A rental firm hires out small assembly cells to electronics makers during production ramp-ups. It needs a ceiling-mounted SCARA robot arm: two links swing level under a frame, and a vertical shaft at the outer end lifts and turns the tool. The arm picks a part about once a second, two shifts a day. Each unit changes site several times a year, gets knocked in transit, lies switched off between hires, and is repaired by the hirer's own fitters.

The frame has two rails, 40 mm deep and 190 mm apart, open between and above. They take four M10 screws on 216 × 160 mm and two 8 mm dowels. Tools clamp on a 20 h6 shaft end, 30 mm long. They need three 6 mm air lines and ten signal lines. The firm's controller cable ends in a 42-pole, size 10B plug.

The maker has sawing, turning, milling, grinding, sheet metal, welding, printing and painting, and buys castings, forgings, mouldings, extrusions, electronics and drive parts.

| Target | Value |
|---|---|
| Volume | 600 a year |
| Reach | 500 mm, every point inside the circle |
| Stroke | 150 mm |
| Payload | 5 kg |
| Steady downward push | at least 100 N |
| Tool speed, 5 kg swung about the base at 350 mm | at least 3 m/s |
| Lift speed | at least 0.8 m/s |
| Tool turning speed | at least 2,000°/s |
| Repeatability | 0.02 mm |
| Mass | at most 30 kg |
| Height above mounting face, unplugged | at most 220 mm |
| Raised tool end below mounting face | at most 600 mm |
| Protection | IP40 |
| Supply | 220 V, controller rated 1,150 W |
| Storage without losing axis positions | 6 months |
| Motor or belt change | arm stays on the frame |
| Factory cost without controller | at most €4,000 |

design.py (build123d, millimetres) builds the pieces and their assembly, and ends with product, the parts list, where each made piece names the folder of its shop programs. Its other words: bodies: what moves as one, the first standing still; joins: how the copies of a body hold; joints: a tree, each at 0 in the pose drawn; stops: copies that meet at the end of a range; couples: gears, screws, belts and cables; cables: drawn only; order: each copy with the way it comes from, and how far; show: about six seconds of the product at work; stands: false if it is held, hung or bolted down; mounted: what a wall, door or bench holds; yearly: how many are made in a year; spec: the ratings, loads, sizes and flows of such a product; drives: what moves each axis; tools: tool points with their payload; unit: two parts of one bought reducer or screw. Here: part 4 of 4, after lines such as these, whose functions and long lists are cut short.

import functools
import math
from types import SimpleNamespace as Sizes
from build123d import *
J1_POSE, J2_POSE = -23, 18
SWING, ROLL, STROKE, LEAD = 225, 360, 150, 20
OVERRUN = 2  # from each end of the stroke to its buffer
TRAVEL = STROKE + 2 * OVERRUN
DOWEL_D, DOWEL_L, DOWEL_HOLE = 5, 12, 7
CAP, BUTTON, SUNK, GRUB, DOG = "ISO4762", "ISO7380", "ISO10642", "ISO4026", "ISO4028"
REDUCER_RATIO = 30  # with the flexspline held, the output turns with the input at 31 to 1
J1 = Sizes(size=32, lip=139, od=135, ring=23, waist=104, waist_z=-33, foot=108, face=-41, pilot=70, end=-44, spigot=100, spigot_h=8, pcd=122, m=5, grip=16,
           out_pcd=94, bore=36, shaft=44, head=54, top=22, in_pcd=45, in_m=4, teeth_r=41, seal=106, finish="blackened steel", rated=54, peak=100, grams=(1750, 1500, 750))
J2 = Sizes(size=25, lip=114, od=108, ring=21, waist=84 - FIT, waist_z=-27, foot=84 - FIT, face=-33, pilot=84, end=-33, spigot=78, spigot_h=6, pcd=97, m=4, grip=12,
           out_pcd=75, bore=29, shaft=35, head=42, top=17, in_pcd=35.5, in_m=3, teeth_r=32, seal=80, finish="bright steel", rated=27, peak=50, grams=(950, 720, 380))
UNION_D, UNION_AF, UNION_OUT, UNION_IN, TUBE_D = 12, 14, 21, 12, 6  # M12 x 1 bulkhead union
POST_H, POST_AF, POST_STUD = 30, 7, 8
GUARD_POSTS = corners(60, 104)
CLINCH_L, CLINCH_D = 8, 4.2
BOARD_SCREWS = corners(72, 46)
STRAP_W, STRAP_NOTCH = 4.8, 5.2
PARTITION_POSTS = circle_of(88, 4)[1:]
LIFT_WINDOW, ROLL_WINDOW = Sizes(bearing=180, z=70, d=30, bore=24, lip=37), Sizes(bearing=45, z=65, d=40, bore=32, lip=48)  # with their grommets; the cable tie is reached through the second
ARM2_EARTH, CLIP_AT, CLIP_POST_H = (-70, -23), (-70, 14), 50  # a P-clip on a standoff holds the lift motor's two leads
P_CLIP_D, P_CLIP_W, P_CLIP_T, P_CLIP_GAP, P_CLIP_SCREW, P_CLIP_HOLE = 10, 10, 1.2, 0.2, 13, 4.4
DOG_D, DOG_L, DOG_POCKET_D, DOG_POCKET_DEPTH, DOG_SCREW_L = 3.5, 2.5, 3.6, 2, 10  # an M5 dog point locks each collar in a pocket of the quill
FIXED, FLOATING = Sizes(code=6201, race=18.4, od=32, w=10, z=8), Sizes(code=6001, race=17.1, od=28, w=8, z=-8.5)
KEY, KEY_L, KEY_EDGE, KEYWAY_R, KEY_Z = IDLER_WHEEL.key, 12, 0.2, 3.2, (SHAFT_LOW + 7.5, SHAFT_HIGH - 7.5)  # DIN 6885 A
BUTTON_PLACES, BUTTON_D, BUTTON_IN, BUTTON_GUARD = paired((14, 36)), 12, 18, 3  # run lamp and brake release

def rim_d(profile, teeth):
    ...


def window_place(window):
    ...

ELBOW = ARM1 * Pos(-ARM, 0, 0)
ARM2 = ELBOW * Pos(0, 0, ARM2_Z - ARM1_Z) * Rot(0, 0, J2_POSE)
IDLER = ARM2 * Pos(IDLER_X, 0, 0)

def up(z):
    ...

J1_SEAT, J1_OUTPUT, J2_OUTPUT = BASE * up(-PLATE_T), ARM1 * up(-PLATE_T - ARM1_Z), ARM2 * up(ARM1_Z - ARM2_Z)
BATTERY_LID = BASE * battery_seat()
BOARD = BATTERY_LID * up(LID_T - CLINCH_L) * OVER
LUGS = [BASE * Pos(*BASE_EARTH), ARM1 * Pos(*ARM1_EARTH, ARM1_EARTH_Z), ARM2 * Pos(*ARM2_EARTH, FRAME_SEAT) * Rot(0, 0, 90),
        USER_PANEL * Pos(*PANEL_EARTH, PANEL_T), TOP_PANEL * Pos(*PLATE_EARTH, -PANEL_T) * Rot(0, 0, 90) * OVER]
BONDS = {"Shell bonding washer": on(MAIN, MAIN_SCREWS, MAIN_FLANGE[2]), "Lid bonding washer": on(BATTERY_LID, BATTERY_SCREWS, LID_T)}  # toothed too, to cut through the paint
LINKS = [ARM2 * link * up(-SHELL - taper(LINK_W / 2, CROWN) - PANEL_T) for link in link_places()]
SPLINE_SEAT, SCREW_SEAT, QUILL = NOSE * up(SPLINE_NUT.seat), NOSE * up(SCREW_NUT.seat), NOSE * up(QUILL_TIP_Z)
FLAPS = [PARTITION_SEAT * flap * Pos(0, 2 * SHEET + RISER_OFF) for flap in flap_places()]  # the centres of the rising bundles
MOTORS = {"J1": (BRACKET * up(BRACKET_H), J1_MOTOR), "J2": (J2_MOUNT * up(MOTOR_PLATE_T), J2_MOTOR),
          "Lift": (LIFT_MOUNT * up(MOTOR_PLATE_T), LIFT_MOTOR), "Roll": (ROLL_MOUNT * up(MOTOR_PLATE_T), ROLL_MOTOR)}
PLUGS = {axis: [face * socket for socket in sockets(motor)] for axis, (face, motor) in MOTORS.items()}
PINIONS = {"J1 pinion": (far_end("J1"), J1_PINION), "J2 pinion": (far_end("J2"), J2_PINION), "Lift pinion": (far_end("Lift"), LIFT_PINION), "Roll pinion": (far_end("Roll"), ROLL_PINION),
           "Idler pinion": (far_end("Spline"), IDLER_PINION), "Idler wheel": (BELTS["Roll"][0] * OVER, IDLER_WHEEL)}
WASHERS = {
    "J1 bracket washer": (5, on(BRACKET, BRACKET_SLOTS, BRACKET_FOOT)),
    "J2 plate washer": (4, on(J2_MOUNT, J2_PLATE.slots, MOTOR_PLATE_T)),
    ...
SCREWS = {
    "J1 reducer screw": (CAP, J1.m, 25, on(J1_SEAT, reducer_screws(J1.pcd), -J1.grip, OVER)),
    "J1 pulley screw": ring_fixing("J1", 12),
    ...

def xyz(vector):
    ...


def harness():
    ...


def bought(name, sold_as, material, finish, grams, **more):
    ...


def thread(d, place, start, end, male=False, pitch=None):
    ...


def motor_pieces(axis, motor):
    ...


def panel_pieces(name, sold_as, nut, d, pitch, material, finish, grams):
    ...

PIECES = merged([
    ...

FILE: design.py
    *[bought(f"{axis} cable tie", f"cable tie {STRAP_W} x 200, nylon, 220 N", "PA6", "black plastic", 1, flexible=True) for axis in ("J1", "J2", "Riser")],
    *[bought(f"{axis} lead grommet", f"rubber grommet for a {window.d} mm hole, {window.d} x {window.bore}, 8 mm panel", "rubber", "black rubber", window.d / 6)
      for axis, window in (("Lift", LIFT_WINDOW), ("Roll", ROLL_WINDOW))],
    bought("Lead clip", f"nylon P-clip {P_CLIP_D} mm, {P_CLIP_W} wide, M4, black", "PA6", "black plastic", 0.9, flexible=True),
    panel_pieces("Air union", f"push-in bulkhead union for {TUBE_D} mm tube, M{UNION_D} x 1", "Union nut", UNION_D, 1, "brass", "brass", 20),
    panel_pieces("Brake release button", f"momentary push button {BUTTON_D} mm with guard ring, 24 V 2 A", "Button nut", BUTTON_D, 0.75, "stainless steel", "nickel", 9),
    panel_pieces("Run lamp", f"LED signal lamp {BUTTON_D} mm, 24 V 0.3 W", "Button nut", BUTTON_D, 0.75, "brass", "nickel", 8),
    *[bought(name, f"male-female hexagon standoff M4 x {height} + {POST_STUD}, {POST_AF} across flats, brass", "brass", "brass", round(0.36 * height),
             threads=[thread(4, Pos(), -1, -POST_STUD, male=True), thread(4, up(height), 0, -POST_STUD)])
      for name, height in (("Guard standoff", POST_H), ("Partition standoff", POST_H), ("Clip standoff", CLIP_POST_H))],
    {"Board standoff": {"bought": f"STANDOFF M3x{CLINCH_L}"}, "Hexagon nut": {"bought": "ISO4032 M4"}},
    {f"{level} idler bearing {ring} ring": {"bought": f"BEARING {bearing.code}"} for level, bearing in (("Upper", FIXED), ("Lower", FLOATING)) for ring in ("inner", "outer")},
    {"Dowel": {"bought": f"ISO2338 {DOWEL_D}x{DOWEL_L}"}},
    {name: {"bought": f"ISO7089 M{m}"} for name, (m, _) in WASHERS.items()},
    {name: {"bought": f"{standard} M{m}x{length}", **({"finish": "stainless steel"} if standard in (BUTTON, SUNK) else {})} for name, (standard, m, length, _) in SCREWS.items() if standard != DOG},
    bought("Collar lock screw", f"set screw with dog point ISO 4028 M5 x {DOG_SCREW_L}, 45H", "alloy steel", "blackened steel", 1, threads=[thread(5, Pos(), 0, DOG_L - DOG_SCREW_L, male=True)]),
])
COUNTS = {"Locking lever": 2, "Button nut": len(BUTTON_PLACES), "Cover link": len(LINKS), "Guard standoff": len(GUARD_POSTS), "Partition standoff": len(PARTITION_POSTS), "Board standoff": len(BOARD_SCREWS), "Stop collar": 2, "Idler key": len(KEY_Z),
          "Riser cable tie": len(FLAPS), **{name: len(places) for name, places in BONDS.items()}, **{name: len(entry[-1]) for name, entry in (SCREWS | WASHERS).items()}}


def copies(*names):
    """All copies of each piece; a name with its number stands for itself."""
    return [copy for name in names for copy in ([f"{name}-{k + 1}" for k in range(COUNTS.get(name, 1))] if name in PIECES else [name])]


def some(name, first, last):
    return [f"{name}-{k}" for k in range(first, last + 1)]


def motor_case(axis):
    return [name for name in motor_pieces(axis, MOTORS[axis][1]) if "rotor" not in name]


def plugs(axis):
    return [f"{name}-{list(MOTORS).index(axis) + 1}" for name in ("Motor plug", "Encoder plug")]


def rotor(axis):
    return copies(f"{axis} motor rotor", f"{axis} pinion", f"{axis} pinion set screw")


def motor_mount(axis):
    return copies(*motor_case(axis), *plugs(axis), f"{axis} motor screw", f"{axis} motor plate", f"{axis} plate screw", f"{axis} plate washer", f"{axis} belt")


# Steps of assembly. The screw nut never leaves the quill. Each belt is meshed slack and tensioned before its slide is screwed down: the J1 bracket and the idler housing
# with the eccentric key, the three motor plates by a cord and a force gauge. The harness comes tested, with all its plugs and lugs on; the main insert passes up through the hatch.
# In service every motor and belt is reached behind a cover, with J1 and J2 left bolted up, and the cells behind their lid, with the robot switched off. The J1 and J2 belts ring the harness: the first passes over
# the unscrewed guard and insert, and for the second the harness is unplugged in arm 2 and drawn up its pipe. The lift and spline belts ring the quill,
# which lifts out with the nut housing.
ABOVE, BELOW, LID_WAY = [0, 0, 1], [0, 0, -1], xyz(BATTERY_LID.z_axis.direction)


def put(way, travel, *names):
    return {"put": copies(*names), "from": way, "travel": travel}


def group(name, first, *steps):
    return {"group": name, "steps": [{"put": copies(*first)}, *steps]}


def drive_in(name, first=1, last=None):
    """A step for each way that these screws come from."""
    _, _, length, places = SCREWS[name]
    ways = {}
    for k in range(first, (last or len(places)) + 1):
        ways.setdefault(tuple(xyz(places[k - 1].z_axis.direction)), []).append(f"{name}-{k}")
    return [put(list(way), length + 5, *names) for way, names in ways.items()]


def clamp_down(name):
    return [put(ABOVE, 120, f"{name} washer"), put(ABOVE, 120, f"{name} screw")]

def belt_on(stage):
    return {"put": copies(f"{stage} belt"), "in_place": "wound"}


def motor_steps(axis, carrier, travel, *belt):
    """The motor is built onto its carrier aside. A pinion that passes the pilot's bore is fitted first."""
    motor, pinion = [*motor_case(axis), f"{axis} motor rotor"], PINIONS[f"{axis} pinion"][1]
    fit_pinion, screw_on = [put(BELOW, 40, f"{axis} pinion"), *drive_in(f"{axis} pinion set screw")], drive_in(f"{axis} motor screw")
    if rim_d(pinion.belt.profile, pinion.teeth) < MOTORS[axis][1].pilot:
        steps = [group(f"{axis} motor", motor, *fit_pinion), put(ABOVE, 45, f"@{axis} motor"), *screw_on]
    else:
        steps = [put(ABOVE, 45, *motor), *screw_on, *fit_pinion]
    return [group(f"{axis} drive", [carrier], *steps, *belt), put(ABOVE, travel, f"@{axis} drive")]


def plug_in(axis):
    return put(xyz(PLUGS[axis][0].z_axis.direction), 20, *plugs(axis))


def reducer_steps(axis):
    return [put(BELOW, 10, f"{axis} O-ring"), put(BELOW, 40, f"{axis} reducer flexspline", f"{axis} reducer output", f"{axis} wave generator"), *drive_in(f"{axis} reducer screw"),
            put(ABOVE, 60, f"{axis} pulley"), *drive_in(f"{axis} pulley screw")]


def earth_steps(k, lean=0):
    return [put(xyz((LUGS[k - 1] * Rot(0, -lean, 0)).z_axis.direction), 70, f"Earth lug-{k}"), put(ABOVE, 70, f"Toothed lock washer-{k}"), *drive_in("Earth screw", k, k)]


def stud_steps(k, inside):
    return [*drive_in("Panel earth screw", k, k), *[put(inside, 20, copy) for copy in (f"Earth lug-{k + 3}", f"Toothed lock washer-{k + 3}", f"Hexagon nut-{k}")]]


def panel_steps(k, outside, inside):
    unions = (3 * k - 2, 3 * k)
    return [put(outside, 20, *some("Air union", *unions), f"User socket-{k}"), put(inside, 15, *some("Union nut", *unions)), *drive_in("Socket screw", 4 * k - 3, 4 * k)]


def bracket_steps(k, name, way, travel):
    return [put(way, travel, name), *drive_in("Tie bracket screw", 2 * k - 1, 2 * k)]


ORDER = [
    {"put": ["Base plate-1"]},
    *reducer_steps("J1"), *motor_steps("J1", "J1 motor bracket", 50, belt_on("J1")), *clamp_down("J1 bracket"), *earth_steps(1),
    put(ABOVE, 15, "Guard standoff"),
    group("guard", ["Belt guard"], put(BELOW, 10, "J1 cable pipe"), *drive_in("J1 pipe screw, thread lock"), *bracket_steps(1, "Base tie bracket", ABOVE, 10)),
    put(ABOVE, 130, "@guard"), *drive_in("Guard screw"),
    put(BELOW, 10, "Neck"), *drive_in("Neck screw"),
    put(BELOW, 70, "J1 lock block"), *drive_in("Lock block screw", 1, 2), *drive_in("Transport screw, nylon patch", 1, 1),
    group("arm 1", ["Arm 1"], put(ABOVE, 15, "Dowel-1"), *reducer_steps("J2"),
          put(BELOW, 60, "J2 lock block"), *drive_in("Lock block screw", 3, 4), *drive_in("Transport screw, nylon patch", 2, 2), *earth_steps(2, 20), *motor_steps("J2", "J2 motor plate", 60, belt_on("J2")), *clamp_down("J2 plate"),
          put(ABOVE, 70, "Partition standoff"),
          group("partition", ["Belt partition"], put(BELOW, 10, "J2 cable pipe"), *drive_in("J2 pipe screw, thread lock"), *bracket_steps(3, "Tie bracket-1", ABOVE, 10)),
          put(ABOVE, 110, "@partition"), *drive_in("Partition screw")),
    put(BELOW, 20, "@arm 1"), *drive_in("Shoulder screw"), *bracket_steps(2, "Shoulder tie bracket", BELOW, 55),
    group("spacer", ["Spacer tube"], put(ABOVE, 15, "Dowel-2"), put(ABOVE, 15, "Spacer flange"), *drive_in("Spacer tube screw")),
    put(BELOW, 15, "@spacer"), *drive_in("Spacer flange screw"), put(BELOW, 90, "Dust ring"),
    group("arm 2", ["Arm 2 frame"], put(ABOVE, 15, *some("Dowel", 3, 5)), *earth_steps(3),
          put(ABOVE, 105, "Spline nut", "Spline nut bearing"), *drive_in("Spline bearing screw"), put(ABOVE, 50, "Spline pulley"), *drive_in("Spline pulley screw"),
          group("idler", ["Idler housing"], put(ABOVE, 35, "Bearing shim"), put(ABOVE, 35, "Wave washer"),
                group("idler shaft", ["Idler shaft"], put(BELOW, 35, "Lower idler bearing inner ring", "Lower idler bearing outer ring"),
                      put(ABOVE, 45, "Upper idler bearing inner ring", "Upper idler bearing outer ring"), put(xyz(IDLER.x_axis.direction), 10, "Idler key")),
                put(ABOVE, 50, "@idler shaft"), put(ABOVE, 35, "Circlip"),
                put(ABOVE, 30, "Idler pinion"), *drive_in("Idler pinion set screw"), belt_on("Spline")),
          put(ABOVE, 95, "@idler"), *clamp_down("Idler housing"), put(BELOW, 25, "Idler wheel"), *drive_in("Idler wheel set screw"),
          group("quill", ["Nut housing"], put(ABOVE, 155, "Quill", "Ball screw nut", "Ball screw nut bearing"),
                group("well", ["Quill well"], put(ABOVE, 100, "Well buffer")), put(ABOVE, 185, "@well"), *drive_in("Lift bearing screw"),
                put(BELOW, 135, "Lift pulley"), *drive_in("Lift pulley screw"), belt_on("Lift")),
          put(ABOVE, 150, "@quill"), *drive_in("Nut housing screw"), *motor_steps("Lift", "Lift motor plate", 40), *clamp_down("Lift plate"),
          put(BELOW, 50, "Stop buffer"), put(BELOW, 50, "Stop collar-1"), put(ABOVE, 20, "Stop collar-2"), *drive_in("Collar lock screw"), *drive_in("Collar screw")),
    put(BELOW, 100, "@arm 2"), *drive_in("Tower screw"), *bracket_steps(4, "Tie bracket-2", BELOW, 105),
    {"put": [*some("J1 cable tie", 1, 2), *some("J2 cable tie", 1, 2), *copies("Riser cable tie")], "in_place": "tied"},
    *[put(xyz((ARM2 * window_place(window)).z_axis.direction), 20, f"{axis} lead grommet") for axis, window in (("Lift", LIFT_WINDOW), ("Roll", ROLL_WINDOW))],
    put(ABOVE, 60, "Clip standoff"), put(ABOVE, 15, "Lead clip"), put(ABOVE, 15, "Lead clip washer"), *drive_in("Lead clip screw"),
    put(BELOW, 30, "Roll belt guard"), *drive_in("Roll guard screw"),
    *motor_steps("Roll", "Roll motor plate", 50), belt_on("Roll"), *clamp_down("Roll plate"), *[plug_in(axis) for axis in MOTORS],
    group("bottom", ["Bottom cover"],
          group("user panel", ["User panel"], *panel_steps(2, BELOW, ABOVE), put(BELOW, 25, "Brake release button", "Run lamp"), put(ABOVE, 20, "Button nut"),
                *stud_steps(1, ABOVE), put(ABOVE, 20, *some("Rear plug", 2, 4))),
          put(ABOVE, 55, "@user panel"), *drive_in("User panel screw")),
    put(BELOW, 35, "@bottom"), *drive_in("Bottom cover screw"),
    group("left cover", ["Arm 2 left cover"], *[put(xyz(-link.z_axis.direction), 10, f"Cover link-{k + 1}") for k, link in enumerate(LINKS)], *drive_in("Cover link screw", 1, 4)),
    put(xyz(-ARM2.y_axis.direction), 90, "@left cover"), put(xyz(ARM2.y_axis.direction), 90, "Arm 2 right cover"), *drive_in("Cover link screw", 5, 8), *drive_in("Cover screw"),
    put(BELOW, 10, "Arm 1 lid"), *drive_in("Lid screw"), put(ABOVE, 85, "Hump cover"), *drive_in("Hump screw"),
    put(ABOVE, 155, "Base housing"), *drive_in("Housing screw"),
    group("connectors", ["Connector plate"], put(ABOVE, 25, "Main connector", "Locking lever"), put(ABOVE, 30, "Shell bonding washer"), *drive_in("Main connector screw"),
          put(BELOW, 25, *some("Toothed lock washer", 6, 9)), put(BELOW, 25, *some("Hexagon nut", 3, 6)), *stud_steps(2, BELOW), *panel_steps(1, ABOVE, BELOW),
          put(BELOW, 35, "Main connector insert"), *drive_in("Insert screw"), put(BELOW, 20, "Rear plug-1")),
    put(ABOVE, 30, "@connectors"), *drive_in("Connector plate screw"),
    group("battery", ["Battery lid"], put(LID_WAY, 15, "Board standoff"), put(xyz(BOARD.z_axis.direction), 10, "Battery board"), *drive_in("Board screw")),
    put(LID_WAY, 40, "@battery"), put(LID_WAY, 10, "Lid bonding washer"), *drive_in("Battery lid screw"),
]


def hinge(name, carrier, body, frame, **more):
    return {"name": name, "type": "hinge", "on": carrier, "moves": body, "at": xyz(frame.position), "axis": ABOVE, **more}


def belted(follows, drive, small, large, stage):
    return {"follows": follows, "drive": drive, "between": copies(small, large), "belt": f"{stage} belt-1"}


product = {
    "name": "Ceiling-mounted SCARA robot arm, 500 mm reach",
    "yearly": 600,
    "pieces": PIECES,
    "bodies": {
        "base": ["Base plate-1"],  # with the main connector's levers, which swing on their pins and are drawn at rest
        "J1 rotor": rotor("J1"),
        "J1 input": copies("J1 wave generator", "J1 pulley", "J1 pulley screw"),
        "arm 1": copies("Arm 1", "J1 reducer output", "Neck", "Neck screw", "Dowel-1", "Shoulder screw", "Arm 1 lid", "Lid screw", "Hump cover", "Hump screw", "J2 reducer flexspline",
                        "J2 O-ring", "J2 reducer screw", "J2 lock block", *some("Lock block screw", 3, 4), "Transport screw, nylon patch-2", *motor_mount("J2"), "Partition standoff", "Belt partition", "Partition screw", "J2 cable pipe", "J2 pipe screw, thread lock",
                        "Shoulder tie bracket", "Tie bracket-1", *some("Tie bracket screw", 3, 6), "J1 cable tie-2", "J2 cable tie-1", "Riser cable tie", "Earth lug-2", "Toothed lock washer-2", "Earth screw-2"),
        "J2 rotor": rotor("J2"),
        "J2 input": copies("J2 wave generator", "J2 pulley", "J2 pulley screw"),
        "arm 2": copies("Arm 2 frame", "J2 reducer output", "Spacer flange", "Spacer flange screw", "Spacer tube", "Spacer tube screw", "Tower screw", *some("Dowel", 2, 5),
                        "Dust ring", "Arm 2 left cover", "Arm 2 right cover", "Cover screw", "Cover link", "Cover link screw",
                        "Roll belt guard", "Roll guard screw", "Bottom cover", "Bottom cover screw", "User panel", "User panel screw", *some("Air union", 4, 6), *some("Union nut", 4, 6),
                        "User socket-2", *some("Socket screw", 5, 8), *some("Rear plug", 2, 4), "Brake release button", "Button nut", "Run lamp", "Nut housing", "Nut housing screw",
                        "Ball screw nut bearing", "Quill well", "Well buffer", "Lift bearing screw", "Spline nut bearing", "Spline bearing screw", *motor_mount("Lift"), *motor_mount("Roll"), "Spline belt",
                        "Idler housing", "Idler housing screw", "Idler housing washer", "Upper idler bearing outer ring", "Lower idler bearing outer ring", "Bearing shim", "Wave washer", "Circlip",
                        "Tie bracket-2", *some("Tie bracket screw", 7, 8), "J2 cable tie-2", *some("Earth lug", 3, 4), *some("Toothed lock washer", 3, 4), "Earth screw-3", "Panel earth screw-1", "Hexagon nut-1",
                        "Lift lead grommet", "Roll lead grommet", "Clip standoff", "Lead clip", "Lead clip washer", "Lead clip screw"),
        "lift rotor": rotor("Lift"),
        "screw nut": copies("Ball screw nut", "Lift pulley", "Lift pulley screw"),
        "roll rotor": rotor("Roll"),
        "idler": copies("Idler shaft", "Idler key", "Upper idler bearing inner ring", "Lower idler bearing inner ring",
                        "Idler pinion", "Idler pinion set screw", "Idler wheel", "Idler wheel set screw"),
        "spline nut": copies("Spline nut", "Spline pulley", "Spline pulley screw"),
        "quill": copies("Quill", "Stop collar", "Stop buffer", "Collar screw", "Collar lock screw"),
    },
    "joins": [
        *[[f"Dowel-{k + 1}", f"{seat}-1", "press"] for k, seat in enumerate(("Arm 1", "Spacer tube", "Arm 2 frame", "Arm 2 frame", "Arm 2 frame"))],  # m6 in H7, drawn at the nominal size
        *[[plug, f"{axis} motor {part}-1", "press"] for axis in MOTORS for plug, part in zip(plugs(axis), ("stator", "cap"))],
        *[[f"Rear plug-{k + 1}", fitting, "press"] for k, fitting in enumerate(some("User socket", 1, 2) + copies("Brake release button", "Run lamp"))],
        *[[ring, "Idler shaft-1", "press"] for ring in copies("Upper idler bearing inner ring", "Lower idler bearing inner ring")],
        *[[post, "Battery lid-1", "press"] for post in copies("Board standoff")],
        ["Circlip-1", "Idler housing-1", "snap"], ["Dust ring-1", "Spacer tube-1", "snap"], *[[f"{axis} lead grommet-1", "Arm 2 frame-1", "snap"] for axis in ("Lift", "Roll")],
        *[[collar, "Quill-1", "clamp"] for collar in copies("Stop collar")],
        ["Stop buffer-1", "Stop collar-1", "glue"], ["Well buffer-1", "Quill well-1", "glue"],
        *[[tie, bracket, "tie"] for tie, bracket in zip(some("J1 cable tie", 1, 2) + some("J2 cable tie", 1, 2), copies("Base tie bracket", "Shoulder tie bracket") + some("Tie bracket", 1, 2))],
        *[[tie, "Belt partition-1", "tie"] for tie in copies("Riser cable tie")],
    ],
    "joints": [
        # J1 and J2 have no stops: the controller keeps their range. J3 runs from buffer to buffer, and the controller uses the middle 150.
        hinge("J1", "base", "arm 1", J1_SEAT * up(-J1.ring / 2), range=[-SWING - J1_POSE, SWING - J1_POSE]),
        hinge("J2", "arm 1", "arm 2", ELBOW * up(-J2.ring / 2), range=[-SWING - J2_POSE, SWING - J2_POSE]),
        hinge("J4", "arm 2", "spline nut", SPLINE_SEAT, range=[-ROLL, ROLL]),
        {"name": "J3", "type": "slide", "on": "spline nut", "moves": "quill", "at": xyz(SPLINE_SEAT.position), "axis": ABOVE, "range": [-TRAVEL, 0]},
        hinge("J1 input", "base", "J1 input", J1_SEAT),
        hinge("J1 rotor", "base", "J1 rotor", MOTORS["J1"][0]),
        hinge("J2 input", "arm 1", "J2 input", ELBOW),
        hinge("J2 rotor", "arm 1", "J2 rotor", MOTORS["J2"][0]),
        hinge("screw nut", "arm 2", "screw nut", SCREW_SEAT),
        hinge("lift rotor", "arm 2", "lift rotor", MOTORS["Lift"][0]),
        hinge("idler", "arm 2", "idler", IDLER * up(FIXED.z)),
        hinge("roll rotor", "arm 2", "roll rotor", MOTORS["Roll"][0]),
    ],
    "stops": [{"joint": "J3", "at": 0, "between": ["Stop buffer-1", "Spline nut-1"]}, {"joint": "J3", "at": -TRAVEL, "between": ["Stop collar-2", "Well buffer-1"]}],
    "couples": [
        *[{"follows": f"{axis} input", "drive": axis, "ratio": REDUCER_RATIO + 1, "between": copies(f"{axis} wave generator", f"{axis} reducer output"), "unit": True} for axis in ("J1", "J2")],
        *[belted(f"{axis} rotor", f"{axis} input", f"{axis} pinion", f"{axis} pulley", axis) for axis in ("J1", "J2")],
        # The screw nut also turns with J4, degree for degree; only its share from J3 is given
        {"follows": "screw nut", "drive": "J3", "ratio": -360 / LEAD, "between": copies("Ball screw nut", "Quill"), "unit": True},
        belted("lift rotor", "screw nut", "Lift pinion", "Lift pulley", "Lift"),
        belted("idler", "J4", "Idler pinion", "Spline pulley", "Spline"),
        belted("roll rotor", "idler", "Roll pinion", "Idler wheel", "Roll"),
    ],
    # The speeds are each axis's top speed. The controller plans every move inside the peak torques, 250 N m of tilt on J2's bearing and 550 on J1's, for the payload that is set:
    # with the elbow square J1 runs at 650 degrees a second with 3 kg and 560 with 5 kg, and both axes run flat out together only with the quill up and 1 kg at most.
    "drives": [
        {"joint": "J1", "by": copies("J1 motor stator", "J1 motor rotor"), "rated": 54, "peak": 100, "speed": 720},
        {"joint": "J2", "by": copies("J2 motor stator", "J2 motor rotor"), "rated": 27, "peak": 50, "speed": 720},
        {"joint": "J3", "by": copies("Lift motor stator", "Lift motor rotor"), "rated": 150, "peak": 450, "speed": 1000, "brake": True, "with": "J4"},
        {"joint": "J4", "by": copies("Roll motor stator", "Roll motor rotor"), "rated": 3, "peak": 9, "speed": 3500, "brake": True},
    ],
    "tools": [{"on": "Quill-1", "at": xyz(QUILL.position), "payload_kg": 5}],
    # Supply, all from the controller's cabinet, behind its 10 A breaker, through the main connector (10 A a contact).
    # Its two-channel stop circuit makes a stop of category 1 (IEC 60204-1): the drives brake at their peak torque, and after 0.5 s it cuts them and the brake output.
    # A drive that is cut, or has lost its supply, shorts its motor through braking resistors.
    #   220 V three-phase from a servo drive each, set to the gearing: it trips when the first current lasts, or on a stall, and never gives more than the second.
    #     J1 3.1 A and 5.3 A (54 and 100 N m at the joint) by a 4 x 0.75 mm2 lead; J2 2 A and 3.1 A (27 and 50 N m), lift 1.1 A and 2.9 A, roll 1.1 A and 3.2 A by 0.3 mm2 cores
    #   24 V brake output: lift and roll brakes, 0.3 A each, on two more cores of their motors' leads
    #   24 V control supply, fused 1 A, which the stop circuit does not cut: through the release button and a diode to both brakes, so that the quill can be lifted by hand
    #     after a stop (ISO 10218-1); let go, it sinks against the shorted motors at about 40 mm a second. Run lamp 12 mA from the lamp output
    #   5 V 0.6 A and RS-485: four absolute encoders, each by a shielded lead to its drive's encoder input
    #   3.6 V 0.4 mA from two cells on the battery board, each behind a diode, and 100 ohms: the encoders' turn counters, by four pairs that join the encoder leads behind the main connector
    #   Earth: 1.5 mm2 from the connector's earth contact to a lug of its own on the base, each arm, the user panel and the connector plate, on seats that are kept bare;
    #     toothed washers under heads and nuts bond the connector's shell to its plate and the battery lid to the housing, which stands on the bare face of the base plate
    #   User lines: ten cores of 0.2 mm2 from socket to socket, and three 6 mm air tubes from union to union
    "cables": harness(),
    "order": ORDER,
    "show": [
        {"move": {"J1": 60, "J2": -85, "J4": 45}, "seconds": 1},
        {"move": {"J3": -OVERRUN - STROKE}, "seconds": 0.5},
        {"move": {"J3": -OVERRUN}, "seconds": 0.5},
        {"move": {"J1": 130, "J2": -230, "J4": -180}, "seconds": 1.4},
        {"move": {"J3": -120, "J4": -90}, "seconds": 0.5},
        {"move": {"J3": -OVERRUN}, "seconds": 0.5},
        {"move": {"J1": 0, "J2": 0, "J4": 0}, "seconds": 1.6},
    ],
    "stands": False,
    "mounted": ["Base plate-1"],
    "spec": {"grams": 27400, "volts": 220, "watts": 1150, "ip": 40},  # watts: the controller's rating, which the drives' settings stay under
}
